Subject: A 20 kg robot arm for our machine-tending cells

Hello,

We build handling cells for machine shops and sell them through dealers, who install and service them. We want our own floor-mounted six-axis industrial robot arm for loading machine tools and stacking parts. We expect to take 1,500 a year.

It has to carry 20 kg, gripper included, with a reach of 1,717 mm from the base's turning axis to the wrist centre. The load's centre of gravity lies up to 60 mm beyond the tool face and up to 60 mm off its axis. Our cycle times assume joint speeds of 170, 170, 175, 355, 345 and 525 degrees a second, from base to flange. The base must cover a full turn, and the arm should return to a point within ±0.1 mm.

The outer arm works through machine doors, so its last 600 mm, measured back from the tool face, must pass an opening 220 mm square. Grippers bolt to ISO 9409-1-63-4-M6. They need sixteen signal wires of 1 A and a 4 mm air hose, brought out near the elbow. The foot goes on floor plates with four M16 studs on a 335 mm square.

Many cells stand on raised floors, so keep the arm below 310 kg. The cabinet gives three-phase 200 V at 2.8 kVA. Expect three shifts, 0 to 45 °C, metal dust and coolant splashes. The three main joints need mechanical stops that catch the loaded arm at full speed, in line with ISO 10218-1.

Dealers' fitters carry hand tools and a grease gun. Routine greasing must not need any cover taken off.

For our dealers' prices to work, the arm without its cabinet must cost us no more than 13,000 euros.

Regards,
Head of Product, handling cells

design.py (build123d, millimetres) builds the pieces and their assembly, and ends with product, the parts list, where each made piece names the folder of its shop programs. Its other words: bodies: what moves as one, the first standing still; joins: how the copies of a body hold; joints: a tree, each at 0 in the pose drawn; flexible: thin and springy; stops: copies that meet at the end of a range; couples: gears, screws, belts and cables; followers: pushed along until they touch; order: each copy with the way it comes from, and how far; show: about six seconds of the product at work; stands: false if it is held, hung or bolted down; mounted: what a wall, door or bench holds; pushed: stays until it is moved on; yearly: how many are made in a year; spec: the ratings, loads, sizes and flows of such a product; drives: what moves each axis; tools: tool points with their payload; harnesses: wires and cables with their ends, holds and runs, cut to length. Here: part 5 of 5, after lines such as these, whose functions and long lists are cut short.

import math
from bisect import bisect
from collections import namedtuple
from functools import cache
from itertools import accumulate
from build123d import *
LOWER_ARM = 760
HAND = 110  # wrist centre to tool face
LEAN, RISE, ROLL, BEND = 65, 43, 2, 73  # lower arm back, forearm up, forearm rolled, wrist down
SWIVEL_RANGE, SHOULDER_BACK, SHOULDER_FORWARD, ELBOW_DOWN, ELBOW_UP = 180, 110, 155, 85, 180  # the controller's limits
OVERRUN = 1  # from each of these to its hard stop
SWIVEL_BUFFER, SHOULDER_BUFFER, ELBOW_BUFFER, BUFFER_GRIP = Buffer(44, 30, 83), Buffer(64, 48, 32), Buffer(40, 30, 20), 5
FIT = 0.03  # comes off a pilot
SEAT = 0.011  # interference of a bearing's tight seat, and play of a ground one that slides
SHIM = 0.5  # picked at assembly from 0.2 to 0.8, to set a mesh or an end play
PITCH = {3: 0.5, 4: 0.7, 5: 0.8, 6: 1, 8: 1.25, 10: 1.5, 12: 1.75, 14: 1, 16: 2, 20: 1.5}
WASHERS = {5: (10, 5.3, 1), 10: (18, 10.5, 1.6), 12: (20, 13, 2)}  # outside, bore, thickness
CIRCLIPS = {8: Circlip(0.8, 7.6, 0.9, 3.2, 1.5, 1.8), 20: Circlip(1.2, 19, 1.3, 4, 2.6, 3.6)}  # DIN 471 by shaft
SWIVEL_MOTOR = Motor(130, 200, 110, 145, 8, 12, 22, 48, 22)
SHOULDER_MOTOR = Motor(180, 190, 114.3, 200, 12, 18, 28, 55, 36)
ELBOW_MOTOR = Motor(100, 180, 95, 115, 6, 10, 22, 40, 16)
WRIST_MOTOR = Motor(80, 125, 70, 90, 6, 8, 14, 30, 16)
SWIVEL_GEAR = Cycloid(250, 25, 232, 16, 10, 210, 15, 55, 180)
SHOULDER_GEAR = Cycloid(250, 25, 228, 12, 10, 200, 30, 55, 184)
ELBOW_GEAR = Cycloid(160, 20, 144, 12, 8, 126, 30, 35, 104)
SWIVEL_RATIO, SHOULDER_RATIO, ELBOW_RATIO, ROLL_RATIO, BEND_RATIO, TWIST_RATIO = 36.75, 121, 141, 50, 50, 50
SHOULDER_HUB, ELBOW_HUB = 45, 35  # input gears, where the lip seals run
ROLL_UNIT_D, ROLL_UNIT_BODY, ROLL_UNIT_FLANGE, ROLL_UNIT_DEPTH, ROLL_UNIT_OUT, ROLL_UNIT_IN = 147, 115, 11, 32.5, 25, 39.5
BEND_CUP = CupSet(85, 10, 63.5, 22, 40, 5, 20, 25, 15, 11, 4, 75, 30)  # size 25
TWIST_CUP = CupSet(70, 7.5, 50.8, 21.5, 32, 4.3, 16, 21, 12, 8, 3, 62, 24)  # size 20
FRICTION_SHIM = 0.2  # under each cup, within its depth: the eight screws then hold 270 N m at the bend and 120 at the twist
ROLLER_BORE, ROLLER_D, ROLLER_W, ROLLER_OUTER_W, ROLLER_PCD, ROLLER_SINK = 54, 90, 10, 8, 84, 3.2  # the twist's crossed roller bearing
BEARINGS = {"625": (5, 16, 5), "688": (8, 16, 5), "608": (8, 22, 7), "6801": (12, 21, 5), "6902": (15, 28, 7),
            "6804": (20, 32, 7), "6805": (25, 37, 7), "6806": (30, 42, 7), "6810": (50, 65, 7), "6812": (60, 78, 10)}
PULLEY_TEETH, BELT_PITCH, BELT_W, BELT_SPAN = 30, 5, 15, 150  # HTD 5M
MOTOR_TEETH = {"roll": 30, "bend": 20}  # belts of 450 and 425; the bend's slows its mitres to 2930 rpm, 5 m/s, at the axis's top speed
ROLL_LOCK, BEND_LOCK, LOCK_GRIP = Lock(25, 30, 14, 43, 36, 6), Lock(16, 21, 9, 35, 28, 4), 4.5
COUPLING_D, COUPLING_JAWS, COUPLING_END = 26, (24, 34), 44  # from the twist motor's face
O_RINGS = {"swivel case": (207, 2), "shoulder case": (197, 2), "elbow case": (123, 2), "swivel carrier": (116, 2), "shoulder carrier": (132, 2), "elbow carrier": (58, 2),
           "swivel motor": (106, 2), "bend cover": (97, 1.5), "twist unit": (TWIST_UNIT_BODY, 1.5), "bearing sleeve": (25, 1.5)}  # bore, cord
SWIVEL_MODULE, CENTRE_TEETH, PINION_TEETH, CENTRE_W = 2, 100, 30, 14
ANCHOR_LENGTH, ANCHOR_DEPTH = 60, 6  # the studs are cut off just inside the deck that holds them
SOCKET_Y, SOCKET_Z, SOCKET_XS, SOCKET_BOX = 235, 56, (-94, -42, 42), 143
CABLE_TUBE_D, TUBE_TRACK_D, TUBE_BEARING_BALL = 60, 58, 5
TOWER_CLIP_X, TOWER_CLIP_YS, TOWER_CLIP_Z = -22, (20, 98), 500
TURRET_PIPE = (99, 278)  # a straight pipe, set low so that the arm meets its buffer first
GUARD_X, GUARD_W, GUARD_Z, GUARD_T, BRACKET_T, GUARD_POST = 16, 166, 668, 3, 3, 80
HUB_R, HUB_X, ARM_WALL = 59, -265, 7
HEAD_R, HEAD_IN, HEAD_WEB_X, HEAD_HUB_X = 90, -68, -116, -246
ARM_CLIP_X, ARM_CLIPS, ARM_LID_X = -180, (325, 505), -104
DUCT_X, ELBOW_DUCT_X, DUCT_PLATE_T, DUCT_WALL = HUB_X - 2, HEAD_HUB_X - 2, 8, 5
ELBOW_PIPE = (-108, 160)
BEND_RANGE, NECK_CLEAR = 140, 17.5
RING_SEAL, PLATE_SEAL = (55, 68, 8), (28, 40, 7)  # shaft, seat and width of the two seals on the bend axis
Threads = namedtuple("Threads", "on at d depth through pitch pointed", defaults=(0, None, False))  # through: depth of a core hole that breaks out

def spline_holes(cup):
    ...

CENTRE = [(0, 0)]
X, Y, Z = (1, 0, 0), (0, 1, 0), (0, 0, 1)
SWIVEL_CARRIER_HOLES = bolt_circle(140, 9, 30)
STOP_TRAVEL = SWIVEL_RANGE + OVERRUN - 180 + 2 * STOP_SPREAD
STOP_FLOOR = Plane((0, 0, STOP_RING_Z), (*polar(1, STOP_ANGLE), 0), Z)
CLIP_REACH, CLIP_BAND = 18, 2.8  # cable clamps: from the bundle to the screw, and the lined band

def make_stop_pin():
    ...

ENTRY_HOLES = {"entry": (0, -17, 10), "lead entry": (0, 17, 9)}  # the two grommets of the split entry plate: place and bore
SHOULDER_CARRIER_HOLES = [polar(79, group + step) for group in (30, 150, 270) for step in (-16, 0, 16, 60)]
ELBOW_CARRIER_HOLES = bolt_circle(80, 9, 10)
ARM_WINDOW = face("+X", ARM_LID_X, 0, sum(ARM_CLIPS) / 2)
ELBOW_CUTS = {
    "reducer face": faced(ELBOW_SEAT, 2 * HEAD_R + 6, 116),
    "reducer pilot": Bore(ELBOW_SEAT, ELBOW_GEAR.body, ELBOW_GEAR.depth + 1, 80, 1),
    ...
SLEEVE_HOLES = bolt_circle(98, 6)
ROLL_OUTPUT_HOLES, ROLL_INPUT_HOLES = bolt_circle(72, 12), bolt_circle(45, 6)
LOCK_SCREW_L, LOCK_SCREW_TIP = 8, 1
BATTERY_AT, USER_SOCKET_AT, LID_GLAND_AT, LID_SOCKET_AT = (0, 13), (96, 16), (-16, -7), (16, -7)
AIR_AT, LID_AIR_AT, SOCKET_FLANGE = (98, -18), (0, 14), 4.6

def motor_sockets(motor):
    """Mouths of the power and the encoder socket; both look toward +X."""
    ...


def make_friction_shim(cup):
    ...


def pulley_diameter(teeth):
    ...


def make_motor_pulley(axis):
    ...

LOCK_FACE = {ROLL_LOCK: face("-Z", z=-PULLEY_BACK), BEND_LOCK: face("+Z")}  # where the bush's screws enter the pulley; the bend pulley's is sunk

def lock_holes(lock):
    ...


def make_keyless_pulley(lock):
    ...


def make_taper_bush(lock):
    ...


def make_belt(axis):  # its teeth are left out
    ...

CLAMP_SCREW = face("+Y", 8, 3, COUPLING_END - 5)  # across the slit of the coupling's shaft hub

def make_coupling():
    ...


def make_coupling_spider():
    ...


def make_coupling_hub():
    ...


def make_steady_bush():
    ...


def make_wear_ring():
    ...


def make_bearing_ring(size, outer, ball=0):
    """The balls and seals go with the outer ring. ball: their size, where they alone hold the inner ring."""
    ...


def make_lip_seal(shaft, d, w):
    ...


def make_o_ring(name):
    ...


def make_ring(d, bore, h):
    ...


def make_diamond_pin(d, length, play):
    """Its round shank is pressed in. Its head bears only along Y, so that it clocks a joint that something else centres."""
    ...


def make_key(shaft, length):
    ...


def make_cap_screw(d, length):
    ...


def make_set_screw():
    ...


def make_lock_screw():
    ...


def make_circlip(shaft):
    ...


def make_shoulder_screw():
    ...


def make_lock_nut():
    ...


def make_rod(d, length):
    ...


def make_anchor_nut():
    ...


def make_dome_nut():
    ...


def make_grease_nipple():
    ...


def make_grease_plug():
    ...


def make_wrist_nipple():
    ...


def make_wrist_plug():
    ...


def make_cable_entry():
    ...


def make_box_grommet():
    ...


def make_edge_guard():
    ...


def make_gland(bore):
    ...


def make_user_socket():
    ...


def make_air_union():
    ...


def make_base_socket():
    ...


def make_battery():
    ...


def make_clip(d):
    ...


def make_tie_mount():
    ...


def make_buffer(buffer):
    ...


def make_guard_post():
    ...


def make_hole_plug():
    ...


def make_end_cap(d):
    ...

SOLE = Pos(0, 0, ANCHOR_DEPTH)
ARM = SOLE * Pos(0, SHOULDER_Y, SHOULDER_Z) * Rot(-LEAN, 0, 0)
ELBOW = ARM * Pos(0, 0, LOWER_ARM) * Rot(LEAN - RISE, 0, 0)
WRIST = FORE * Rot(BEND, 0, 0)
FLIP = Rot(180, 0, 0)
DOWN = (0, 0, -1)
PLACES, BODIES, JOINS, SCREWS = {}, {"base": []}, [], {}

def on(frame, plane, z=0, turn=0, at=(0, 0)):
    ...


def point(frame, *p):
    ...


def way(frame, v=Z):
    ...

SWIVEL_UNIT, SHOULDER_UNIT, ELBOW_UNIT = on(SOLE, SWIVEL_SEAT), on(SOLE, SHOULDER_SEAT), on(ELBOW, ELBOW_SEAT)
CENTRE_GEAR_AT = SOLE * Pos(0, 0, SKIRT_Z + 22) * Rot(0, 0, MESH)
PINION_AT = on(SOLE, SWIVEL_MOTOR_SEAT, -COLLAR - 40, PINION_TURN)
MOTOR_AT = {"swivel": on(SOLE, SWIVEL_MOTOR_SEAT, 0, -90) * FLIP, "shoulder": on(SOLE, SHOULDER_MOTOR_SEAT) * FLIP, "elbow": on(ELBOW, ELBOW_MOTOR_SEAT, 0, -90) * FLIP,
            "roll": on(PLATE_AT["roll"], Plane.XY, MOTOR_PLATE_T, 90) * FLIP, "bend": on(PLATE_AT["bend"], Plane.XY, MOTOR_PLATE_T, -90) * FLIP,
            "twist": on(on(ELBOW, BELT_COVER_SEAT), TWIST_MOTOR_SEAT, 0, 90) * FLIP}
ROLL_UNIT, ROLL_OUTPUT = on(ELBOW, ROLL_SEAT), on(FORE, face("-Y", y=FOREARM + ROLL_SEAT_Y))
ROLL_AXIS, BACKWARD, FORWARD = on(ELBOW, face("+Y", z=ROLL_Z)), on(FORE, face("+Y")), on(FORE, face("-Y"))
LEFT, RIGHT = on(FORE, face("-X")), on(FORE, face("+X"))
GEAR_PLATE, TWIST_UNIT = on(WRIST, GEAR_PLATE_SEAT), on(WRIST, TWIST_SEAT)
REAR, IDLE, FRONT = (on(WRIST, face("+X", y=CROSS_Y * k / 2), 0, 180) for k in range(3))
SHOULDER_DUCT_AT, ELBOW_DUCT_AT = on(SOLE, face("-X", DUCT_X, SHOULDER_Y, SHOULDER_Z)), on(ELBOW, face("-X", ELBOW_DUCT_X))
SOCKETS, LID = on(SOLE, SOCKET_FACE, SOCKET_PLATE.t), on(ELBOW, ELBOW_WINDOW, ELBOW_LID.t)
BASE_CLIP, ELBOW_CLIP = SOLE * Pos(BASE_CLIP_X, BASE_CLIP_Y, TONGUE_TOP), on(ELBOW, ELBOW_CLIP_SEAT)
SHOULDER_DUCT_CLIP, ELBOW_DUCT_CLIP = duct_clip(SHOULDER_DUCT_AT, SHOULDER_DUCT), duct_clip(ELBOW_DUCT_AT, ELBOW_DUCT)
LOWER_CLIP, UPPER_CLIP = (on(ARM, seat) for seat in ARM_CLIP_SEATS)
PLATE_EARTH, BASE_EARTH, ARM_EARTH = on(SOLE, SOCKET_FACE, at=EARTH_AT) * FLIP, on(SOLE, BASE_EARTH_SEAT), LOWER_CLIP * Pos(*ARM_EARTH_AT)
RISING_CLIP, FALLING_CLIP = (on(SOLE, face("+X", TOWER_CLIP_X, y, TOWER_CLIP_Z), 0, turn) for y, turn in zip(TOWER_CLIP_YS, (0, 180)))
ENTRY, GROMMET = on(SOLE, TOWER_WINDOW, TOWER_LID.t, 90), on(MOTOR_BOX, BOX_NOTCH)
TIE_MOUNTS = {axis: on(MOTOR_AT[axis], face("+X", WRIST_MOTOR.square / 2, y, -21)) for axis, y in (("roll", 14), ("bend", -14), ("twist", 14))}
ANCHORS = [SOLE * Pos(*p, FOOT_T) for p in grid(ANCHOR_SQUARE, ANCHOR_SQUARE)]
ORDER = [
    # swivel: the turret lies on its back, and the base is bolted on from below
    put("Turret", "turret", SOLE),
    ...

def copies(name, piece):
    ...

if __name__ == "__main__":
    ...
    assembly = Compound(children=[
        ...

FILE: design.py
        *copies("Bearing 688 outer ring", make_bearing_ring("688", True)),  # Bearing 688 outer ring
        *copies("Bearing 608 inner ring", make_bearing_ring("608", False)),  # Bearing 608 inner ring
        *copies("Bearing 608 outer ring", make_bearing_ring("608", True)),  # Bearing 608 outer ring
        *copies("Bearing 6801 inner ring", make_bearing_ring("6801", False)),  # Bearing 6801 inner ring
        *copies("Bearing 6801 outer ring", make_bearing_ring("6801", True)),  # Bearing 6801 outer ring
        *copies("Bearing 6902 inner ring", make_bearing_ring("6902", False)),  # Bearing 6902 inner ring
        *copies("Bearing 6902 outer ring", make_bearing_ring("6902", True)),  # Bearing 6902 outer ring
        *copies("Bearing 6804 inner ring", make_bearing_ring("6804", False)),  # Bearing 6804 inner ring
        *copies("Bearing 6804 outer ring", make_bearing_ring("6804", True)),  # Bearing 6804 outer ring
        *copies("Bearing 6805 inner ring", make_bearing_ring("6805", False)),  # Bearing 6805 inner ring
        *copies("Bearing 6805 outer ring", make_bearing_ring("6805", True)),  # Bearing 6805 outer ring
        *copies("Bearing 6806 inner ring", make_bearing_ring("6806", False)),  # Bearing 6806 inner ring
        *copies("Bearing 6806 outer ring", make_bearing_ring("6806", True)),  # Bearing 6806 outer ring
        *copies("Bearing 6810 inner ring", make_bearing_ring("6810", False)),  # Bearing 6810 inner ring
        *copies("Bearing 6810 outer ring", make_bearing_ring("6810", True)),  # Bearing 6810 outer ring
        *copies("Bearing 6812 inner ring", make_bearing_ring("6812", False, TUBE_BEARING_BALL)),  # Bearing 6812 inner ring
        *copies("Bearing 6812 outer ring", make_bearing_ring("6812", True, TUBE_BEARING_BALL)),  # Bearing 6812 outer ring
        *copies("Bearing 6803", make_ring(26, 17, 5)),  # Bearing 6803
        *copies("Wear ring", make_wear_ring()),  # Wear ring
        *copies("Roll motor pulley", make_motor_pulley("roll")),  # Roll motor pulley
        *copies("Bend motor pulley", make_motor_pulley("bend")),  # Bend motor pulley
        *copies("Roll pulley", make_keyless_pulley(ROLL_LOCK)),  # Roll pulley
        *copies("Roll taper bush", make_taper_bush(ROLL_LOCK)),  # Roll taper bush
        *copies("Bend pulley", make_keyless_pulley(BEND_LOCK)),  # Bend pulley
        *copies("Bend taper bush", make_taper_bush(BEND_LOCK)),  # Bend taper bush
        *copies("Roll belt", make_belt("roll")),  # Roll belt
        *copies("Bend belt", make_belt("bend")),  # Bend belt
        *copies("Shaft coupling", make_coupling()),  # Shaft coupling
        *copies("Coupling spider", make_coupling_spider()),  # Coupling spider
        *copies("Coupling hub", make_coupling_hub()),  # Coupling hub
        *copies("Steady bush", make_steady_bush()),  # Steady bush
        *copies("Lip seal 58", make_lip_seal(TUBE_TRACK_D, 80, 8)),  # Lip seal 58
        *copies("Lip seal 55", make_lip_seal(*RING_SEAL)),  # Lip seal 55
        *copies("Lip seal 45", make_lip_seal(SHOULDER_HUB, 62, 8)),  # Lip seal 45
        *copies("Lip seal 35", make_lip_seal(ELBOW_HUB, 52, 7)),  # Lip seal 35
        *copies("Lip seal 28", make_lip_seal(*PLATE_SEAL)),  # Lip seal 28
        *copies("Nose cap", make_end_cap(37)),  # Nose cap
        *copies("Neck cap", make_end_cap(22)),  # Neck cap
        *copies("Swivel case O-ring", make_o_ring("swivel case")),  # Swivel case O-ring
        *copies("Shoulder case O-ring", make_o_ring("shoulder case")),  # Shoulder case O-ring
        *copies("Elbow case O-ring", make_o_ring("elbow case")),  # Elbow case O-ring
        *copies("Swivel carrier O-ring", make_o_ring("swivel carrier")),  # Swivel carrier O-ring
        *copies("Shoulder carrier O-ring", make_o_ring("shoulder carrier")),  # Shoulder carrier O-ring
        *copies("Elbow carrier O-ring", make_o_ring("elbow carrier")),  # Elbow carrier O-ring
        *copies("Swivel motor O-ring", make_o_ring("swivel motor")),  # Swivel motor O-ring
        *copies("Bend cover O-ring", make_o_ring("bend cover")),  # Bend cover O-ring
        *copies("Twist unit O-ring", make_o_ring("twist unit")),  # Twist unit O-ring
        *copies("Bearing sleeve O-ring", make_o_ring("bearing sleeve")),  # Bearing sleeve O-ring
        *copies("Sealing ring 8", make_ring(12, 8.2, 1)),  # Sealing ring 8
        *copies("Shim 8", make_ring(10, 8.05, SHIM)),  # Shim 8
        *copies("Shim 15", make_ring(20.9, 15.1, SHIM)),  # Shim 15
        *copies("Shim 20", make_ring(23.5, 20.1, SHIM)),  # Shim 20
        *copies("Shim 30", make_ring(36.9, 30, SHIM)),  # Shim 30
        *copies("Bend friction shim", make_friction_shim(BEND_CUP)),  # Bend friction shim
        *copies("Twist friction shim", make_friction_shim(TWIST_CUP)),  # Twist friction shim
        *copies("Circlip 8", make_circlip(8)),  # Circlip 8
        *copies("Circlip 20", make_circlip(20)),  # Circlip 20
        *copies("Washer 5", make_ring(*WASHERS[5])),  # Washer 5
        *copies("Washer 10", make_ring(*WASHERS[10])),  # Washer 10
        *copies("Washer 12", make_ring(*WASHERS[12])),  # Washer 12
        *copies("Shoulder screw", make_shoulder_screw()),  # Shoulder screw
        *copies("Key 2x8", make_key(8, 8)),  # Key 2x8
        *copies("Key 4x10", make_key(11, 10)),  # Key 4x10
        *copies("End washer 3", make_ring(10, 3.2, 1.5)),  # End washer 3
        *copies("End washer 8", make_ring(30, 8.4, 4)),  # End washer 8
        *copies("Spacer 5", make_ring(8, 5.1, 1.5)),  # Spacer 5
        *copies("Spacer 8", make_ring(12, 8.1, 2)),  # Spacer 8
        *copies("Pinion spacer", make_ring(10, 8.1, 4)),  # Pinion spacer
        *copies("Cap screw M5x14", make_cap_screw(5, 14)),  # Cap screw M5x14
        *copies("Cap screw M10x40", make_cap_screw(10, 40)),  # Cap screw M10x40
        *copies("Cap screw M12x35", make_cap_screw(12, 35)),  # Cap screw M12x35
        *copies("Cap screw M6x8", make_cap_screw(6, 8)),  # Cap screw M6x8
        *copies("Cap screw M8x25", make_cap_screw(8, 25)),  # Cap screw M8x25
        *copies("Cap screw M8x30", make_cap_screw(8, 30)),  # Cap screw M8x30
        *copies("Cap screw M8x35", make_cap_screw(8, 35)),  # Cap screw M8x35
        *copies("Cap screw M6x20", make_cap_screw(6, 20)),  # Cap screw M6x20
        *copies("Cap screw M4x12", make_cap_screw(4, 12)),  # Cap screw M4x12
        *copies("Cap screw M5x20", make_cap_screw(5, 20)),  # Cap screw M5x20
        *copies("Cap screw M6x14", make_cap_screw(6, 14)),  # Cap screw M6x14
        *copies("Cap screw M10x30", make_cap_screw(10, 30)),  # Cap screw M10x30
        *copies("Cap screw M5x16", make_cap_screw(5, 16)),  # Cap screw M5x16
        *copies("Cap screw M4x16", make_cap_screw(4, 16)),  # Cap screw M4x16
        *copies("Cap screw M4x20", make_cap_screw(4, 20)),  # Cap screw M4x20
        *copies("Cap screw M3x8", make_cap_screw(3, 8)),  # Cap screw M3x8
        *copies("Cap screw M5x35", make_cap_screw(5, 35)),  # Cap screw M5x35
        *copies("Cap screw M5x25", make_cap_screw(5, 25)),  # Cap screw M5x25
        *copies("Cap screw M4x10", make_cap_screw(4, 10)),  # Cap screw M4x10
        *copies("Cap screw M6x16", make_cap_screw(6, 16)),  # Cap screw M6x16
        *copies("Cap screw M6x12", make_cap_screw(6, 12)),  # Cap screw M6x12
        *copies("Cap screw M5x12", make_cap_screw(5, 12)),  # Cap screw M5x12
        *copies("Cap screw M5x30", make_cap_screw(5, 30)),  # Cap screw M5x30
        *copies("Cap screw M5x8", make_cap_screw(5, 8)),  # Cap screw M5x8
        *copies("Cap screw M5x10", make_cap_screw(5, 10)),  # Cap screw M5x10
        *copies("Cap screw M3x12", make_cap_screw(3, 12)),  # Cap screw M3x12
        *copies("Cap screw M3x10", make_cap_screw(3, 10)),  # Cap screw M3x10
        *copies("Cap screw M3x16", make_cap_screw(3, 16)),  # Cap screw M3x16
        *copies("Cap screw M3x20", make_cap_screw(3, 20)),  # Cap screw M3x20
        *copies("Set screw", make_set_screw()),  # Set screw
        *copies("Lock screw", make_lock_screw()),  # Lock screw
        *copies("Dowel pin", make_ring(5, 0, 16)),  # Dowel pin
        *copies("Diamond pin", make_diamond_pin(5, 16, SEAT)),  # Diamond pin
        *copies("Carrier dowel", make_diamond_pin(8, 20, FIT)),  # Carrier dowel
        *copies("Spring pin", make_ring(2, 1.2, 12)),  # Spring pin
        *copies("Stop pin", make_stop_pin()),  # Stop pin
        *copies("Earth screw 8", make_cap_screw(5, 8)),  # Earth screw 8
        *copies("Earth screw 10", make_cap_screw(5, 10)),  # Earth screw 10
        *copies("Earth lock washer", make_ring(10, 5.3, 1.2)),  # Earth lock washer
        *copies("Tie rod", make_rod(6, 212)),  # Tie rod
        *copies("Dome nut", make_dome_nut()),  # Dome nut
        *copies("Lock nut", make_lock_nut()),  # Lock nut
        *copies("Anchor stud", make_rod(16, ANCHOR_LENGTH)),  # Anchor stud
        *copies("Anchor washer", make_ring(30, 17, 3)),  # Anchor washer
        *copies("Anchor nut", make_anchor_nut()),  # Anchor nut
        *copies("Grease nipple", make_grease_nipple()),  # Grease nipple
        *copies("Grease plug", make_grease_plug()),  # Grease plug
        *copies("Wrist nipple", make_wrist_nipple()),  # Wrist nipple
        *copies("Wrist plug", make_wrist_plug()),  # Wrist plug
        *copies("Swivel buffer", make_buffer(SWIVEL_BUFFER)),  # Swivel buffer
        *copies("Shoulder buffer", make_buffer(SHOULDER_BUFFER)),  # Shoulder buffer
        *copies("Elbow buffer", make_buffer(ELBOW_BUFFER)),  # Elbow buffer
        *copies("Guard post", make_guard_post()),  # Guard post
        *copies("Guard screw", make_cap_screw(5, 14)),  # Guard screw
        *copies("Hole plug", make_hole_plug()),  # Hole plug
        *copies("Cable gland", make_gland(13)),  # Cable gland
        *copies("Cable entry", make_cable_entry()),  # Cable entry
        *copies("Box grommet", make_box_grommet()),  # Box grommet
        *copies("Edge guard", make_edge_guard()),  # Edge guard
        *copies("Cable clip 19", make_clip(19)),  # Cable clip 19
        *copies("Cable clip 15", make_clip(15)),  # Cable clip 15
        *copies("Cable clip 12", make_clip(12)),  # Cable clip 12
        *copies("Tie mount", make_tie_mount()),  # Tie mount
        *copies("Air union", make_air_union()),  # Air union
        *copies("Base socket", make_base_socket()),  # Base socket
        *copies("User socket", make_user_socket()),  # User socket
        *copies("Encoder battery", make_battery()),  # Encoder battery
    ])

# ---------------------------------------------------------------- harnesses
# The cabinet feeds every rail, and its two-channel stop circuit cuts the amplifiers and lets the brakes close.
#   200 V three-phase, one amplifier an axis, to each motor's power plug; rated and peak: swivel 10.7 and 30 A, shoulder 23.8 and 41 A, elbow 5.7 and 17 A, each wrist motor 2.8 and 8.5 A
#   24 V, one brake output an axis: a module of fine contacts in the first socket to the same plugs; 0.8 A at most each
#   5 V and data, one encoder input an axis: the signal socket to each encoder plug in two screened pairs, whose drains are landed at both ends; 0.15 A each
#   3.6 V from the battery on the socket plate to each encoder plug, which keeps the turn count; under 1 mA
#   earth: the sockets to studs on the base, the socket plate and the lower arm, and to each motor, whose bare flange earths the turret or the elbow
#   sixteen user wires of 1 A and an air hose run from the socket plate to the elbow's lid
# The three runs that move lie loose and greased in braid, and are clamped without twist with their joint at mid travel.
Leads = namedtuple("Leads", "name number size power_plug encoder_plug mm2 amps brake", defaults=("AWG24",))
MOTOR_LEADS = {"swivel": Leads("Swivel", 1, SWIVEL_MOTOR, "M23 6", "M12 8", 2, 10.7), "shoulder": Leads("Shoulder", 1, SHOULDER_MOTOR, "M40 6", "M12 12", 6, 23.8, "AWG20"),
               "elbow": Leads("Elbow", 1, ELBOW_MOTOR, "Mini-Fit 2x3", "Micro-Fit 2x4", 0.75, 5.7),
               **{axis: Leads("Wrist", k, WRIST_MOTOR, "M17 7", "M12 8", 0.5, 2.8) for k, axis in enumerate(("roll", "bend", "twist"), 1)}}
# Crimp modules: socket, place in it, poles (with the frame's earth), amps, largest wire. The 40 A contacts take wires from 1.5 mm2, the others from 0.14.
INSERTS = {"main power": (1, -11, 9, 40, 6), "brakes": (1, 22, 12, 10, 2.5), "arm power": (2, 0, 17, 16, 4), "signal": (3, 0, 37, 10, 2.5)}
JOINT_PLUGS = {"power A": ("Mini-Fit 2x6", -14, -18), "power B": ("Mini-Fit 2x7", -14, 18), "signal A": ("Micro-Fit 2x8", 1, -18), "signal B": ("Micro-Fit 2x9", 1, 18),
               "user": ("Micro-Fit 2x10", 15, -18), "air": ("fitting", 15, 12)}  # where the two harnesses meet, no two alike: plug, and its place beside the bundle
COLOURS = "white brown green yellow grey pink blue red".split()
BUNDLE_X = ARM_CLIP_X + CLIP_BAND + 7.5


def lead_end(copy, by, place, at=(0, 0, 0), out=Z, **more):
    return {"on": copy, "by": by, "at": point(place, *at), "out": way(place, out), **more}


def motor_plugs(axis, **more):
    leads, place = MOTOR_LEADS[axis], MOTOR_AT[axis]
    return {f"{axis} {end}": lead_end(f"{leads.name} motor {part}-{leads.number}", plug, place, mouth, X, row=way(place, Y), **more)
            for end, part, plug, mouth in zip(("motor", "encoder"), ("stator", "encoder"), (leads.power_plug, leads.encoder_plug), motor_sockets(leads.size))}


def joint_plug(name, out, mate, **more):
    by, x, y = JOINT_PLUGS[name]
    return {"body": "lower arm", "by": by, "at": point(ARM, BUNDLE_X + x, y, ARM_WINDOW.origin.Z), "out": way(ARM, out), "row": way(ARM, Y), "mates": f"{mate}.{name}", **more}


def tower_plug(out, mate):
    """Its housings take 45 A contacts for the phases and the earth, and 15 A contacts for the brake's thin wires."""
    return {"body": "turret", "by": "Powerpole 2x3", "mm2": 6, "at": point(SOLE, 10, 86, TOWER_CLIP_Z - 18), "out": way(SOLE, out), "row": Y, "mates": f"{mate}.shoulder link"}


def entered(name):
    return hold(ENTRY, (*ENTRY_HOLES[name][:2], 9), Z, by="Cable entry-1", after="Cable entry-1")


def hold(place, at, along, **by):
    return {**by, "at": point(place, *at), "along": way(place, along)}


def clamped(d, number, place):
    return hold(place, (0, 0, d / 2 + CLIP_BAND), Y, by=f"Cable clip {d}-{number}")


def sleeved(*via):
    return {"via": list(via), "cover": "sleeve"}


def braided(*via):
    return {"via": list(via), "cover": "braid"}


def lay_wires(harness, wires, *ends):
    harness["wires"] += [[net, *(f"{plug}.{pin + k}" for plug, pin in ends), f"{wire} PTFE flex", load] for k, (net, wire, load) in enumerate(wires)]


def connect_motor(harness, axis, start, end):
    """Wires a motor. start and end give the plug and the first pin of its power and of its brake."""
    leads, tag = MOTOR_LEADS[axis], list(MOTOR_LEADS).index(axis) + 1
    phases = [(f"{phase}{tag}", f"{leads.mm2} mm2 {colour}", leads.amps) for phase, colour in zip("UVW", ("red", "white", "black"))]
    lay_wires(harness, [*phases, ("PE", f"{leads.mm2} mm2 green-yellow", 0)], start[0], end[0])
    lay_wires(harness, [(f"BRAKE{tag}", f"{leads.brake} orange", 0.8), ("BRAKE_0V", f"{leads.brake} grey", 0.8)], start[1], end[1])


def connect(harness, axis, start, end):
    """Wires an axis: after those of the motor, start and end give the plug and the first pin of its encoder pairs and of its battery."""
    tag = list(MOTOR_LEADS).index(axis) + 1
    connect_motor(harness, axis, start, end)
    lay_wires(harness, [("BAT+", "AWG26 pink", 0.001), ("BAT-", "AWG26 brown", 0.001)], start[3], end[3])
    (source, first), (target, last) = start[2], end[2]
    for step, pair in ((0, [("+5V", "red", 0.15), ("0V", "black", 0.15)]), (3, [(f"DATA{tag}+", "blue", 0.02), (f"DATA{tag}-", "white", 0.02)])):
        harness["cables"].append({"kind": "2x0.14 screened twisted pair robot cable", "d": 2.6, "from": source, "to": target,
                                  "cores": [[net, str(first + k), str(last + k), colour, load] for k, (net, colour, load) in enumerate([*pair, ("SCREEN", "drain", 0)], step)]})


def user_lines(start, end, air_start, air_end):
    return {"wires": [[f"USER{k}", f"{start}.{k}", f"{end}.{k}", f"AWG26 {COLOURS[k % 8]} PTFE flex", 1] for k in range(1, 17)],
            "cables": [{"kind": "PU hose", "d": 4, "from": air_start, "to": air_end}]}


LOWER_HARNESS = {
    "name": "Lower", "after": "@socket plate", **user_lines("user in", "user", "air in", "air"),
    "ends": {
        **{name: lead_end("Socket plate-1", f"heavy-duty {poles}", SOCKETS, (SOCKET_XS[k - 1], y, -14), DOWN, drawn=f"Base socket-{k}", amps=amps, mm2=mm2, keyed="unlike modules")
           for name, (k, y, poles, amps, mm2) in INSERTS.items()},
        "battery": lead_end("Encoder battery-1", "Micro-Fit 2x6", SOCKETS, (*BATTERY_AT, 0), DOWN, row=Z),
        "plate earth": lead_end("Socket plate-1", "ring M5", PLATE_EARTH, out=(0, -1, 0), row=way(PLATE_EARTH)),
        "base earth": lead_end("Base-1", "ring M5", BASE_EARTH, out=(-1, 0, 0), row=way(BASE_EARTH)),
        "arm earth": lead_end("Lower arm-1", "ring M5", ARM_EARTH, out=Y, row=way(ARM_EARTH)),
        "user in": lead_end("Socket plate-1", "M23 17", SOCKETS, (*USER_SOCKET_AT, -10), DOWN, drawn="User socket-1"),
        "air in": lead_end("Air union-1", "fitting", SOCKETS, (*AIR_AT, -12), DOWN),
        **motor_plugs("swivel"), "shoulder encoder": motor_plugs("shoulder")["shoulder encoder"], "shoulder link": tower_plug(Z, "Shoulder lead"),
        **{name: joint_plug(name, DOWN, "Upper") for name in JOINT_PLUGS},
    },
    "holds": {
        "plate": hold(BASE_CLIP, (0, 25, 12.3), Y), "base clamp": clamped(19, 2, BASE_CLIP),
        "rising clamp": clamped(19, 1, RISING_CLIP), "tower": hold(RISING_CLIP, (0, 20, 12.3), Y), "falling clamp": clamped(15, 3, FALLING_CLIP),
        "entry": entered("entry"), "turret fork": hold(SOLE, (100, 76, 512), X),
        "shoulder clamp": clamped(15, 1, SHOULDER_DUCT_CLIP), "arm clamp": clamped(15, 2, LOWER_CLIP), "fan": hold(ARM, (BUNDLE_X, 0, ARM_CLIPS[0] + 22), Z),
    },
    "runs": [
        *[[end, length, "plate"] for end, length in (("main power", 145), ("brakes", 150), ("arm power", 105), ("signal", 100), ("battery", 100), ("plate earth", 135), ("user in", 140), ("air in", 135))],
        ["base earth", 125, point(SOLE, 10, 150, 85), point(SOLE, 0, 175, 62), "plate"],
        ["plate", 25, "base clamp"],
        braided("base clamp", 570, point(SOLE, -4, 55, 42), point(SOLE, 0, 2, 90), point(SOLE, 0, 0, 230), point(SOLE, -8, 18, 420), "rising clamp"),
        ["rising clamp", 20, "tower"],
        sleeved("tower", 145, point(SOLE, -12, 59, 562), "falling clamp"),
        sleeved("tower", 135, point(SOLE, 4, 54, 556), point(SOLE, 10, 84, 530), "shoulder link"),
        sleeved("tower", 170, point(SOLE, -28, 44, 552), point(SOLE, -30, 70, 534), point(SOLE, 0, 72, 518), "entry", 53, "turret fork"),
        sleeved("turret fork", 345, point(SOLE, 150, 50, 480), point(SOLE, 170, -30, 420), point(SOLE, 150, -112, 350), "swivel motor"),
        sleeved("turret fork", 215, point(SOLE, 140, 45, 475), point(SOLE, 150, -30, 455), "swivel encoder"),
        sleeved("turret fork", 170, point(SOLE, 160, 60, 508), "shoulder encoder"),
        sleeved("falling clamp", 735, point(SOLE, -12, TURRET_PIPE[0], 330), point(SOLE, -70, *TURRET_PIPE), point(SOLE, DUCT_X + 10, *TURRET_PIPE),
                point(SHOULDER_DUCT_AT, -258, -172, 28), point(SHOULDER_DUCT_AT, -226, -106, 23), "shoulder clamp"),
        braided("shoulder clamp", 520, point(SHOULDER_DUCT_AT, -35, -16, 25), point(ARM, HUB_X + 15, 0, 0), point(ARM, -200, 0, 50), point(ARM, -198, 0, 180), "arm clamp"),
        ["arm clamp", 22, "fan"],
        *[["fan", 70, name] for name in JOINT_PLUGS],
        ["fan", 100, point(ARM, BUNDLE_X + 8, -16, ARM_CLIPS[0] + 55), "arm earth"],
    ],
}
# The shoulder motor's plug passes neither the cable tube nor the entry: it is on a lead of its own, whose small plug goes in through the tower's lid.
SHOULDER_LEAD = {
    "name": "Shoulder lead", "after": "@socket plate", "wires": [],
    "ends": {"shoulder link": tower_plug(DOWN, "Lower"), "shoulder motor": motor_plugs("shoulder")["shoulder motor"]},
    "holds": {"lead entry": entered("lead entry")},
    "runs": [sleeved("shoulder link", 215, point(SOLE, 6, 66, 415), point(SOLE, 0, 44, 460), point(SOLE, 8, 42, 505), "lead entry", 135, point(SOLE, 90, 70, 540), "shoulder motor")],
}
UPPER_HARNESS = {
    "name": "Upper", "after": "@elbow lid", **user_lines("user", "user out", "air", "air out"),
    "ends": {
        **{name: joint_plug(name, Z, "Lower", fitted_in_place=True) for name in JOINT_PLUGS},  # the crimped contacts pass the lid's gland before they get their housings
        "user out": lead_end("Elbow lid-1", "M23 17", LID, (*LID_SOCKET_AT, -10), DOWN, drawn="User socket-2", fitted_in_place=True),
        "air out": lead_end("Air union-2", "fitting", LID, (*LID_AIR_AT, -12), DOWN, after="Air union-2"),
        **motor_plugs("elbow"),
        **{name: end for axis in TIE_MOUNTS for name, end in motor_plugs(axis, keyed="tied to its own motor, on a tail too short for any other").items()},
    },
    "holds": {
        "fan": hold(ARM, (BUNDLE_X, 0, ARM_CLIPS[1] - 22), Z), "arm clamp": clamped(15, 4, UPPER_CLIP), "elbow clamp": clamped(15, 5, ELBOW_DUCT_CLIP),
        "housing": hold(ELBOW, (-66, -86, 166), (0.9, 0.3, 0.1)), "lid gland": hold(LID, (*LID_GLAND_AT, 12), Z, by="Cable gland-1"),
        "front fork": hold(ELBOW, (0, -60, 268), (0.6, 0.4, 0.6)), "top clamp": clamped(12, 1, ELBOW_CLIP), "rear fork": hold(ELBOW_CLIP, (0, 33, 6 + CLIP_BAND), Y),
        **{f"{axis} tie": hold(place, (0, 0, 9.5), Y, tie=f"Tie mount-{k}") for k, (axis, place) in enumerate(TIE_MOUNTS.items(), 1)},
        "grommet": hold(GROMMET, (0, 0, -3), Z, by="Box grommet-1"), "box fork": hold(ELBOW, (62, 66, -52), (0.7, -0.2, -0.7)),
    },
    "runs": [
        *[[name, 70, "fan"] for name in JOINT_PLUGS],
        ["fan", 22, "arm clamp"],
        braided("arm clamp", 420, point(ARM, -182, 0, LOWER_ARM - 55), point(ARM, HEAD_HUB_X + 10, 0, LOWER_ARM), point(ELBOW_DUCT_AT, 22, 33, 27), "elbow clamp"),
        sleeved("elbow clamp", 296, point(ELBOW_DUCT_AT, 93, 138, 24), point(ELBOW, ELBOW_DUCT_X + 25, *ELBOW_PIPE), point(ELBOW, -135, *ELBOW_PIPE), "housing"),
        sleeved("housing", 100, "lid gland"),
        ["housing", 105, point(ELBOW, -10, -72, 178), "user out"],
        ["housing", 100, point(ELBOW, -25, -58, 176), "air out"],
        sleeved("lid gland", 47, "front fork", 105, "top clamp", 33, "rear fork"),
        sleeved("front fork", 250, point(ELBOW, 80, -10, 250), point(ELBOW, 150, 0, 205), "roll tie"),
        sleeved("rear fork", 200, point(ELBOW, 70, 70, 215), point(ELBOW, 130, 35, 203), "bend tie"),
        sleeved("rear fork", 85, "twist tie"),
        *[sleeved(f"{axis} tie", 130, point(place, 0, -22, 40), point(place, 0, -24, 78), f"{axis} motor") for axis, place in TIE_MOUNTS.items()],
        *[sleeved(f"{axis} tie", 140, point(place, 0, -52, 22), point(place, 0, -76, 60), f"{axis} encoder") for axis, place in TIE_MOUNTS.items()],
        sleeved("rear fork", 330, point(ELBOW, 55, 100, 195), point(ELBOW, 62, 125, 120), point(ELBOW, 35, 140, 15), "grommet"),
        ["grommet", 65, "box fork", 105, point(ELBOW, 98, 25, -84), "elbow motor"],
        ["box fork", 150, point(ELBOW, 145, 25, -80), "elbow encoder"],
    ],
}
LOWER_HARNESS["wires"] += [["PE", "main power.9", "base earth.1", "6 mm2 green-yellow PTFE flex"], ["PE", "signal.37", "plate earth.1", "2.5 mm2 green-yellow PTFE flex"],
                           ["PE", "arm power.17", "arm earth.1", "1 mm2 green-yellow PTFE flex"]]
for slot, axis in enumerate(MOTOR_LEADS):
    at_base = [("main power", 4 * slot + 1) if slot < 2 else ("arm power", 4 * (slot - 2) + 1), ("brakes", 2 * slot + 1), ("signal", 6 * slot + 1), ("battery", 2 * slot + 1)]
    at_motor = [(f"{axis} motor", 1), (f"{axis} motor", 5), (f"{axis} encoder", 1), (f"{axis} encoder", 7)]
    if axis == "swivel":
        connect(LOWER_HARNESS, axis, at_base, at_motor)
    elif axis == "shoulder":
        in_tower = [("shoulder link", 1), ("shoulder link", 5)]
        connect(LOWER_HARNESS, axis, at_base, in_tower + at_motor[2:])
        connect_motor(SHOULDER_LEAD, axis, in_tower, at_motor)
    else:
        letter, second = "AB"[slot // 2 - 1], slot % 2
        in_arm = [(f"power {letter}", 6 * second + 1), (f"power {letter}", 6 * second + 5), (f"signal {letter}", 8 * second + 1), (f"signal {letter}", 8 * second + 7)]
        connect(LOWER_HARNESS, axis, at_base, in_arm)
        connect(UPPER_HARNESS, axis, in_arm, at_motor)

# ---------------------------------------------------------------- product
BLUE, BLACK, STEEL, BLACKENED = "#0f32c3 gloss paint", "black paint", "bright steel", "blackened steel"
ALUMINIUM, GEAR_STEEL = "aluminium A356", "case-hardening steel 16MnCr5"  # the foundry treats the A356 to T6


def made(material, finish, *names, **more):
    return {name: {"folder": name.lower().replace(" ", "_"), "material": material, "finish": finish, **more} for name in names}


def planned(cut):
    return [{"male": False, "d": cut.d, "pitch": PITCH[cut.d], "from": point(cut.on.location, *p, 0), "to": point(cut.on.location, *p, -cut.depth)} for p in cut.at]


def tapped(d, points, z0, z1):
    return [{"male": False, "d": d, "pitch": PITCH[d], "from": [*p, z0], "to": [*p, z1]} for p in points]


def stub(d, pitch, length):
    return [{"male": True, "d": d, "pitch": pitch, "from": [0, 0, 0], "to": [0, 0, -length]}]


def bought(name, grams, finish=STEEL, material="alloy steel", **more):
    return {"bought": name, "material": material, "finish": finish, "grams": grams, **more}


def motor_pieces(name, size, rating, grams):
    title = f"AC servo motor 200 V {rating}, {size.square} square, with oil seal, 24 V brake and absolute encoder"
    return {f"{name} motor stator": bought(title, 0.6 * grams, BLACK),
            f"{name} motor rotor": bought(title, 0.22 * grams, threads=tapped(8, CENTRE, size.reach, size.reach - 20) if size.shaft > 20 else []),
            f"{name} motor brake": bought(title, 0.15 * grams, BLACK),
            f"{name} motor encoder": bought(title, 0.03 * grams - 15, "black plastic", "PBT-GF30"),
            f"{name} motor encoder board": bought(title, 15, "green plastic", "FR4")}


def cycloid_pieces(name, gear, title, grams, holes, screw, **input_words):
    return {f"{name} reducer case": bought(title, 0.38 * grams, "grey steel"),
            f"{name} reducer carrier": bought(title, 0.36 * grams, threads=tapped(screw, holes, gear.out, gear.out - 19)),
            f"{name} reducer disc": bought(title, 0.08 * grams), f"{name} reducer crank": bought(title, 0.02 * grams),
            f"{name} reducer input": bought(title, 0.04 * grams, **input_words)}


def shim(sizes, grams):
    return bought(f"shim ring {sizes} x {SHIM}, steel", grams)


def bearing_pieces():
    thin = {"6806": ("thin section bearing 30 x 42 x 7, radial, sealed 2RS, 2.9 kN", 13), "6810": ("thin section bearing 50 x 65 x 7, radial, sealed 2RS, 6.1 kN", 26),
            "6812": ("thin section bearing 60 x 78 x 10, radial, sealed 2RS, 10.6 kN", 52)}
    return {f"Bearing {size} {name} ring": bought(*thin[size], material="bearing steel") if size in thin else {"bought": f"BEARING {size}"} for size in BEARINGS for name in ("inner", "outer")}


def rubber(name, grams):
    return bought(name, grams, "black rubber", "rubber NBR")


def set_thread(z, reach):
    return [{"male": False, "d": 5, "pitch": PITCH[5], "from": [-reach, 0, z], "to": [-WRIST_MOTOR.shaft / 2, 0, z]}]


def keyless_pieces(axis, lock, grams, bush_grams):
    title = f"keyless timing pulley HTD 5M, 30 teeth, one flange, with slit taper clamping bush, bore {lock.bore}"
    return {f"{axis} pulley": bought(title, grams, threads=planned(Threads(LOCK_FACE[lock], lock_holes(lock), 3, 9))), f"{axis} taper bush": bought(title, bush_grams)}


def stops(joint, *pairs):
    return [{"joint": joint, "at": at, "between": list(pair)} for at, pair in zip(TRAVEL[joint], pairs)]


def hinge(name, link, moves, place, axis=Z, span=None):
    return {"name": name, "type": "hinge", "on": link, "moves": moves, "at": point(place), "axis": way(place, axis), **({"range": list(span)} if span else {})}


def couple(follows, drive, ratio, follower, driver, **more):
    return {"follows": follows, "drive": drive, "ratio": ratio, "between": [follower, driver], **more}


def drive(joint, name, number, rated, peak, speed, **more):
    return {"joint": joint, "by": [f"{name} motor stator-{number}", f"{name} motor rotor-{number}"], "rated": rated, "peak": peak, "speed": speed, "brake": True, **more}


PAINTED_OVER = [(12, 35), (6, 20), (5, 20), (5, 25), (5, 30), (5, 35), (4, 10), (4, 16)]  # screws whose heads take the arm's last coat
ROLL_TITLE = "strain wave reducer, sealed hollow unit 32, greased for life, 50 to 1, 76 N m, bore 36, tilting moment 580 N m running and 1600 N m static"
BEND_TITLE = "strain wave reducer, high-torque cup component set 25, 50 to 1, mean torque to 72 N m, repeated peak 127 N m"
TWIST_TITLE = "strain wave reducer, cup component set 20, 50 to 1, 25 N m, with a solid wave generator for an 8 mm shaft"
ROLLER_TITLE = "bolted crossed roller bearing 54 x 90 x 10, sealed, twelve M3 on 62 and twelve holes on 84, static 9 kN"
COUPLING_TITLE = "backlash-free jaw coupling 14 to 8, keyed hub and clamping hub, 7.5 N m"
TRAVEL = {"swivel": (-SWIVEL_RANGE - OVERRUN, SWIVEL_RANGE + OVERRUN), "stop ring": (-STOP_TRAVEL, STOP_TRAVEL),  # from hard stop to hard stop
          "shoulder": (LEAN - SHOULDER_BACK - OVERRUN, LEAN + SHOULDER_FORWARD + OVERRUN), "elbow": (LEAN - RISE - ELBOW_DOWN - OVERRUN, LEAN - RISE + ELBOW_UP + OVERRUN)}

product = {
    "name": "Six-axis industrial robot arm, 20 kg",
    "yearly": 1500,
    "pieces": {
        **made("cast iron", BLUE, "Base"),
        **made("ductile iron", BLUE, "Turret"),
        **made(ALUMINIUM, BLUE, "Elbow housing", threads=planned(ELBOW_CUTS["rod threads"])),
        **made(ALUMINIUM, BLUE, "Lower arm", "Motor box", "Belt cover", "Shoulder duct cover", "Elbow duct cover", "Forearm", "Wrist housing", "Wrist body", "Bend cover", "Gear cover"),
        **made("aluminium 6061-T6", BLUE, "Gear plate"),
        **made(GEAR_STEEL, STEEL, "Centre gear", "Swivel pinion", "Spur gear", "Idler gear", "Tube mitre", "Bend shaft", "Shaft mitre", "Cross shaft", "Twist pinion"),
        **made("steel C45", BLUE, "Roll flange", "Trunnion", "Twist reducer housing"),
        **made("steel C45", "brass", "Tool flange"),
        **made("steel C45", BLACKENED, "Roll sleeve", "Bearing sleeve", "Cup pilot", "Twist shaft", "Lock ring", "Cup clamp"),
        **made("structural steel S355", BLACKENED, "Cable tube", "Bend tube", "Spacer tube"),
        **made("ductile iron", BLACKENED, "Stop ring"),
        **made("alloy steel 42CrMo4", BLACKENED, "Stop pin"),
        **made("structural steel S355", BLUE, "Shoulder duct plate", "Elbow duct plate", "Motor plate"),
        **made("mild steel S235", BLUE, "Socket plate", "Turret lid", "Elbow lid", "Arm lid", "Belt lid", "Tower lid"),
        **made("mild steel S235", BLACK, "Motor guard", "Guard bracket", "Harness tongue"),
        **motor_pieces("Swivel", SWIVEL_MOTOR, "1.3 kW 8.3 N m, to 3500 rpm", 9000),
        **motor_pieces("Shoulder", SHOULDER_MOTOR, "2.9 kW 18.6 N m, to 3500 rpm", 18000),
        **motor_pieces("Elbow", ELBOW_MOTOR, "1 kW 3.2 N m, to 5000 rpm", 5500),
        **motor_pieces("Wrist", WRIST_MOTOR, "400 W 1.27 N m, to 5000 rpm", 2600),
        **cycloid_pieces("Swivel", SWIVEL_GEAR, "cycloidal reducer, hollow, size 100, 36.75 to 1, 980 N m, tilting moment 2450 N m running and 4900 N m momentary", 17000, SWIVEL_CARRIER_HOLES, 12, threads=tapped(5, SLEEVE_HOLES, -22, -16)),
        **cycloid_pieces("Shoulder", SHOULDER_GEAR, "cycloidal reducer, size 125, 121 to 1, 1225 N m", 13900, SHOULDER_CARRIER_HOLES, 12),
        **cycloid_pieces("Elbow", ELBOW_GEAR, "cycloidal reducer, size 42, 141 to 1, 412 N m", 6300, ELBOW_CARRIER_HOLES, 10),
        "Roll reducer housing": bought(ROLL_TITLE, 3060, BLUE),
        "Roll reducer output": bought(ROLL_TITLE, 900, threads=tapped(5, ROLL_OUTPUT_HOLES, ROLL_UNIT_OUT, ROLL_UNIT_OUT - 10)),
        "Roll reducer input": bought(ROLL_TITLE, 400, threads=tapped(4, ROLL_INPUT_HOLES, -ROLL_UNIT_IN, 6.8 - ROLL_UNIT_IN)),
        "Bend reducer circular spline": bought(BEND_TITLE, 210, "grey steel"),
        "Bend reducer flexspline": bought(BEND_TITLE, 84),
        "Bend reducer wave generator": bought(BEND_TITLE, 126),
        "Twist reducer circular spline": bought(TWIST_TITLE, 130, "grey steel"),
        "Twist reducer flexspline": bought(TWIST_TITLE, 56),
        "Twist reducer wave generator": bought(TWIST_TITLE, 84),
        "Roller bearing outer ring": bought(ROLLER_TITLE, 140, material="bearing steel"),
        "Roller bearing inner ring": bought(ROLLER_TITLE, 110, material="bearing steel", threads=tapped(3, spline_holes(TWIST_CUP), ROLLER_W, 0.5)),
        **bearing_pieces(), "Bearing 6803": {"bought": "BEARING 6803"},
        **{f"{axis.capitalize()} motor pulley": bought(f"timing pulley HTD 5M, {teeth} teeth, one flange, bore 14 with keyway", grams, "aluminium", "aluminium", threads=set_thread(0, round(pulley_diameter(teeth) / 2 - 2)))
           for (axis, teeth), grams in zip(MOTOR_TEETH.items(), (70, 25))},
        **keyless_pieces("Roll", ROLL_LOCK, 135, 45), **keyless_pieces("Bend", BEND_LOCK, 140, 29),
        "Roll belt": {**rubber("timing belt HTD 5M, 15 wide, endless, 450 long, 90 teeth", 23), "flexible": True},
        "Bend belt": {**rubber("timing belt HTD 5M, 15 wide, endless, 425 long, 85 teeth", 22), "flexible": True},
        "Shaft coupling": bought(COUPLING_TITLE, 16, "aluminium", "aluminium", threads=set_thread(18, COUPLING_D / 2)),
        "Coupling spider": bought(COUPLING_TITLE, 3, "red plastic", "polyurethane"),
        "Coupling hub": bought(COUPLING_TITLE, 15, "aluminium", "aluminium", threads=planned(Threads(CLAMP_SCREW.offset(-3.5), CENTRE, 3, 8))),
        "Steady bush": rubber("drive shaft steady bush 8 x 12 x 12, nbr jacket on an oiled bronze liner", 4),  # jacket and liner are one solid
        "Lip seal 58": rubber("rotary shaft seal 58 x 80 x 8, type A, nbr", 25),
        "Lip seal 55": rubber("rotary shaft seal 55 x 68 x 8, type A, nbr", 15),
        "Lip seal 45": rubber("rotary shaft seal 45 x 62 x 8, type A, nbr", 16),
        "Lip seal 35": rubber("rotary shaft seal 35 x 52 x 7, type A, nbr", 12),
        "Lip seal 28": rubber("rotary shaft seal 28 x 40 x 7, type A, nbr", 7),
        "Wear ring": bought("seal running ring 50 x 55 x 9, hardened and plunge ground", 29, material="bearing steel"),
        "Nose cap": bought("sealing end cap 37 x 5, nbr on steel", 9, BLUE, "rubber NBR"), "Neck cap": bought("sealing end cap 22 x 5, nbr on steel", 4, BLUE, "rubber NBR"),  # they take the arm's last coat
        **{f"{name.capitalize()} O-ring": {"bought": f"ORING {bore}x{cord}"} for name, (bore, cord) in O_RINGS.items()},
        "Sealing ring 8": bought("flat sealing ring DIN 7603 8 x 12 x 1, copper, for M8", 0.5, "copper", "copper"),
        "Shim 8": shim("8 x 10", 0.1), "Shim 15": shim("15 x 21", 0.7), "Shim 20": shim("20 x 23.5", 0.5), "Shim 30": shim("30 x 37", 1.4),
        **{f"{axis} friction shim": bought(f"diamond-coated friction shim {cup.bore} x {cup.boss_d} x {FRICTION_SHIM}, eight holes on {cup.boss_pcd}", 1) for axis, cup in (("Bend", BEND_CUP), ("Twist", TWIST_CUP))},
        **{f"Circlip {shaft}": bought(f"shaft circlip DIN 471 {shaft} x {clip.t}, groove {clip.groove} x {clip.width}", grams, BLACKENED, "spring steel", flexible=True) for (shaft, clip), grams in zip(CIRCLIPS.items(), (0.2, 1.3))},
        "Washer 5": {"bought": "ISO7089 M5"},
        "Washer 10": bought("hardened washer DIN 433, 10.5 x 18 x 1.6", 2), "Washer 12": bought("hardened washer DIN 433, 13 x 20 x 2", 3, BLUE),
        "Shoulder screw": bought("shoulder screw 5 x 10, M4, 12.9", 4, BLACKENED, threads=[{"male": True, "d": 4, "pitch": PITCH[4], "from": [0, 0, -2], "to": [0, 0, -8]}]),
        "Key 2x8": bought("parallel key DIN 6885 A 2 x 2 x 8", 0.3), "Key 4x10": bought("parallel key DIN 6885 A 4 x 4 x 10", 1.2),
        "End washer 3": bought("shaft end washer 3.2 x 10 x 1.5", 0.8), "End washer 8": bought("shaft end washer 8.4 x 30 x 4", 20),
        "Spacer 5": bought("spacer ring 5 x 8 x 1.5", 0.4), "Spacer 8": bought("spacer ring 8 x 12 x 2", 1), "Pinion spacer": bought("spacer ring 8 x 10 x 4", 0.9),
        **{name: {"bought": f"ISO4762 M{d}x{length}", "finish": BLUE if (d, length) in PAINTED_OVER else BLACKENED} for name, (d, length) in SCREWS.items()},
        "Set screw": {"bought": "ISO4026 M5x6"}, "Dowel pin": {"bought": "ISO2338 5x16"},
        "Diamond pin": bought("diamond locating pin, hardened and ground: shank 5 r6 x 8, head 5 g6 x 8", 2),
        "Carrier dowel": bought("diamond locating pin, hardened and ground: shank 8 r6 x 10, head 7.97 x 10", 6),
        "Lock screw": bought(f"socket set screw with cone point, ISO 4027, M4 x {LOCK_SCREW_L}", 0.5, BLACKENED, threads=stub(4, PITCH[4], LOCK_SCREW_L - 1.5)),
        "Spring pin": bought("slotted spring pin ISO 8752, 2 x 12", 0.2, BLACKENED, "spring steel"),
        "Earth screw 8": {"bought": "ISO4762 M5x8"}, "Earth screw 10": {"bought": "ISO4762 M5x10"}, "Earth lock washer": bought("serrated lock washer M5, DIN 6798 A, 5.3 x 10, whose teeth cut through paint", 0.4),
        "Tie rod": {"bought": "ROD M6x212"}, "Dome nut": {"bought": "DIN1587 M6"}, "Lock nut": {"bought": "ISO7040 M5"},
        "Anchor stud": {"bought": f"ROD M16x{ANCHOR_LENGTH}"}, "Anchor washer": {"bought": "ISO7089 M16"}, "Anchor nut": {"bought": "ISO4032 M16"},
        "Grease nipple": bought("grease nipple DIN 71412 A M10x1", 7, "zinc steel", threads=stub(10, 1, 5.5)),
        "Grease plug": bought("taper screw plug DIN906 M10x1, steel, hexagon socket 5", 4, BLUE, threads=stub(10, 1, 8)),
        "Wrist nipple": bought("grease nipple DIN 71412 A M6x1", 3, "zinc steel", threads=stub(6, 1, 5)),
        "Wrist plug": bought("taper screw plug M6x1, steel, hexagon socket 3", 1, "zinc steel", threads=stub(6, 1, 6)),
        **{f"{axis} buffer": bought(f"block buffer {b.w} x {b.h} x {b.t}, polyurethane 60 Shore D, with two moulded-in steel bushes for M5", grams, finish, "polyurethane")
           for axis, b, grams, finish in (("Swivel", SWIVEL_BUFFER, 118, "black rubber"), ("Shoulder", SHOULDER_BUFFER, 115, BLUE), ("Elbow", ELBOW_BUFFER, 28, "black rubber"))},
        "Guard post": bought(f"hexagon spacer M5 x {GUARD_POST}, stud and tapped hole, steel", 53, BLACKENED, threads=stub(5, PITCH[5], 8) + tapped(5, CENTRE, GUARD_POST, GUARD_POST - 13)),
        "Guard screw": {"bought": "ISO4762 M5x14", "finish": "zinc steel"},
        "Hole plug": rubber("domed rubber hole plug 25", 9),
        "Cable gland": bought("cable gland M20x1.5 for 10 to 14 mm", 12, "black plastic", "PA6", threads=stub(20, 1.5, 6)),
        "Cable entry": bought("split cable entry plate, size 10 B, with two slit grommets for 9 to 10 mm", 70, "black plastic", "PA6"),
        "Box grommet": rubber("slit slide-in cable grommet for 7 mm, notch 18 wide", 4),
        "Edge guard": rubber("rubber grommet ring for a 98 hole in 8 mm plate", 15),
        "Tie mount": bought("cable tie mount 16 x 16, aluminium, for epoxy bonding", 3, "black paint", "aluminium"),
        **{f"Cable clip {d}": bought(f"cushioned harness clamp {d}, steel, M6", 12, "zinc steel", "zinc steel") for d in (19, 15, 12)},
        "Air union": bought("bulkhead push-in union for 4 mm hose, M14x1", 20, "nickel", "brass", threads=stub(14, 1, 12)),
        "Base socket": bought("heavy-duty bulkhead socket, size 10 B, screws on 83 x 32, with a frame for three crimp modules", 190, "grey paint", "aluminium"),
        "User socket": bought("M23 panel socket, 17 poles", 45, "nickel", "brass", threads=stub(20, 1.5, 10)),
        "Encoder battery": bought("encoder backup battery box 3.6 V, primary cells with fuse and diode", 70, "black plastic", "ABS"),
    },
    "bodies": BODIES,
    "joins": JOINS,  # lip seals, end caps, round dowels and the spring pin are drawn without their oversize
    "joints": [
        hinge("swivel", "base", "turret", SWIVEL_UNIT, DOWN, TRAVEL["swivel"]),
        hinge("shoulder", "turret", "lower arm", SHOULDER_UNIT, DOWN, TRAVEL["shoulder"]),
        hinge("elbow", "lower arm", "elbow", ELBOW_UNIT, Z, TRAVEL["elbow"]),
        hinge("roll", "elbow", "forearm", ROLL_UNIT, Z, (-200 - ROLL, 200 - ROLL)),
        hinge("bend", "forearm", "wrist", RIGHT, Z, (-BEND_RANGE - BEND, BEND_RANGE - BEND)),
        hinge("twist", "wrist", "flange", TWIST_UNIT, Z, (-360, 360)),
        hinge("stop ring", "base", "stop ring", on(SOLE, STOP_FLOOR), Z, TRAVEL["stop ring"]),
        *[hinge(name, link, name, place) for name, link, place in (
            ("centre gear", "turret", CENTRE_GEAR_AT), ("swivel rotor", "turret", PINION_AT), ("shoulder rotor", "turret", MOTOR_AT["shoulder"]),
            ("elbow rotor", "elbow", MOTOR_AT["elbow"]), ("roll input", "elbow", ROLL_UNIT), ("roll rotor", "elbow", MOTOR_AT["roll"] * FLIP),
            ("bend shaft", "forearm", RIGHT), ("bend tube", "forearm", FORWARD), ("bend rotor", "elbow", MOTOR_AT["bend"]),
            ("twist input", "wrist", TWIST_UNIT), ("front shaft", "wrist", FRONT), ("idler", "wrist", IDLE), ("rear shaft", "wrist", REAR), ("twist shaft", "forearm", FORWARD))],
    ],
    "followers": [{"joint": "stop ring", "between": [f"Swivel buffer-{k}", "Stop pin-1"], "pushed": True} for k in (1, 2)],
    "stops": [*stops("stop ring", *[("Stop ring-1", "Base-1")] * 2),  # these two end the swivel's travel
              *stops("shoulder", ("Lower arm-1", "Shoulder buffer-1"), ("Lower arm-1", "Shoulder buffer-2")), *stops("elbow", ("Elbow buffer-1", "Lower arm-1"), ("Elbow buffer-2", "Lower arm-1"))],
    # the bend and twist motors also add the roll angle, and the twist motor the bend angle; a couple has one drive only
    "couples": [
        couple("centre gear", "swivel", SWIVEL_RATIO, "Swivel reducer input-1", "Swivel reducer carrier-1", unit=True),
        couple("swivel rotor", "centre gear", -CENTRE_TEETH / PINION_TEETH, "Swivel pinion-1", "Centre gear-1"),
        couple("shoulder rotor", "shoulder", -SHOULDER_RATIO, "Shoulder reducer input-1", "Shoulder reducer carrier-1", unit=True),
        couple("elbow rotor", "elbow", -ELBOW_RATIO, "Elbow reducer input-1", "Elbow reducer carrier-1", unit=True),
        couple("roll input", "roll", -ROLL_RATIO, "Roll reducer input-1", "Roll reducer output-1", unit=True),
        couple("roll rotor", "roll input", 1, "Roll motor pulley-1", "Roll pulley-1", belt="Roll belt-1"),
        couple("bend shaft", "bend", BEND_RATIO + 1, "Bend reducer wave generator-1", "Bend reducer circular spline-1", unit=True),
        couple("bend tube", "bend shaft", -1, "Tube mitre-1", "Bend shaft-1"),
        couple("bend rotor", "bend tube", PULLEY_TEETH / MOTOR_TEETH["bend"], "Bend motor pulley-1", "Bend pulley-1", belt="Bend belt-1"),
        couple("twist input", "twist", TWIST_RATIO + 1, "Twist reducer wave generator-1", "Twist reducer circular spline-1", unit=True),
        couple("front shaft", "twist input", -1, "Cross shaft-2", "Twist pinion-1"),
        couple("idler", "front shaft", -1, "Idler gear-1", "Spur gear-2"),
        couple("rear shaft", "idler", -1, "Spur gear-1", "Idler gear-1"),
        couple("twist shaft", "rear shaft", 1, "Shaft mitre-1", "Cross shaft-1"),
    ],
    "drives": [
        drive("swivel", "Swivel", 1, 790, 2200, 170), drive("shoulder", "Shoulder", 1, 1225, 3060, 170), drive("elbow", "Elbow", 1, 360, 1030, 175),
        drive("roll", "Wrist", 1, 44, 133, 355), drive("bend", "Wrist", 2, 63, 98, 345, **{"with": "roll"}), drive("twist", "Wrist", 3, 25, 56, 525, **{"with": "roll"}),
    ],
    "tools": [{"on": "Tool flange-1", "at": point(WRIST, 0, -HAND, 0), "payload_kg": 20}],
    "order": ORDER,
    "harnesses": [LOWER_HARNESS, SHOULDER_LEAD, UPPER_HARNESS],
    "show": [
        {"move": {"swivel": -90, "shoulder": 95, "elbow": 12, "bend": -23}, "seconds": 1.4},
        {"move": {"shoulder": 120, "elbow": 22, "bend": -38, "twist": 90}, "seconds": 0.8},
        {"move": {"swivel": 0, "shoulder": 60, "elbow": 35, "roll": 175, "bend": -140, "twist": -90}, "seconds": 1.4},
        {"move": {"swivel": 95, "shoulder": 112, "elbow": 24, "roll": 178, "bend": -118, "twist": 180}, "seconds": 1.3},
        {"move": {"swivel": 0, "shoulder": 0, "elbow": 0, "roll": 0, "bend": 0, "twist": 0}, "seconds": 1.5},
    ],
    "stands": False,
    "mounted": ["Base-1", *(f"Anchor stud-{k}" for k in range(1, len(ANCHORS) + 1))],
    "spec": {"grams": 280000, "volts": 200, "watts": 2800, "mates": [["Tool flange-1", "PCD 63"], ["Base-1", "holes 335"]]},  # the watts are the cabinet's volt-amps
}
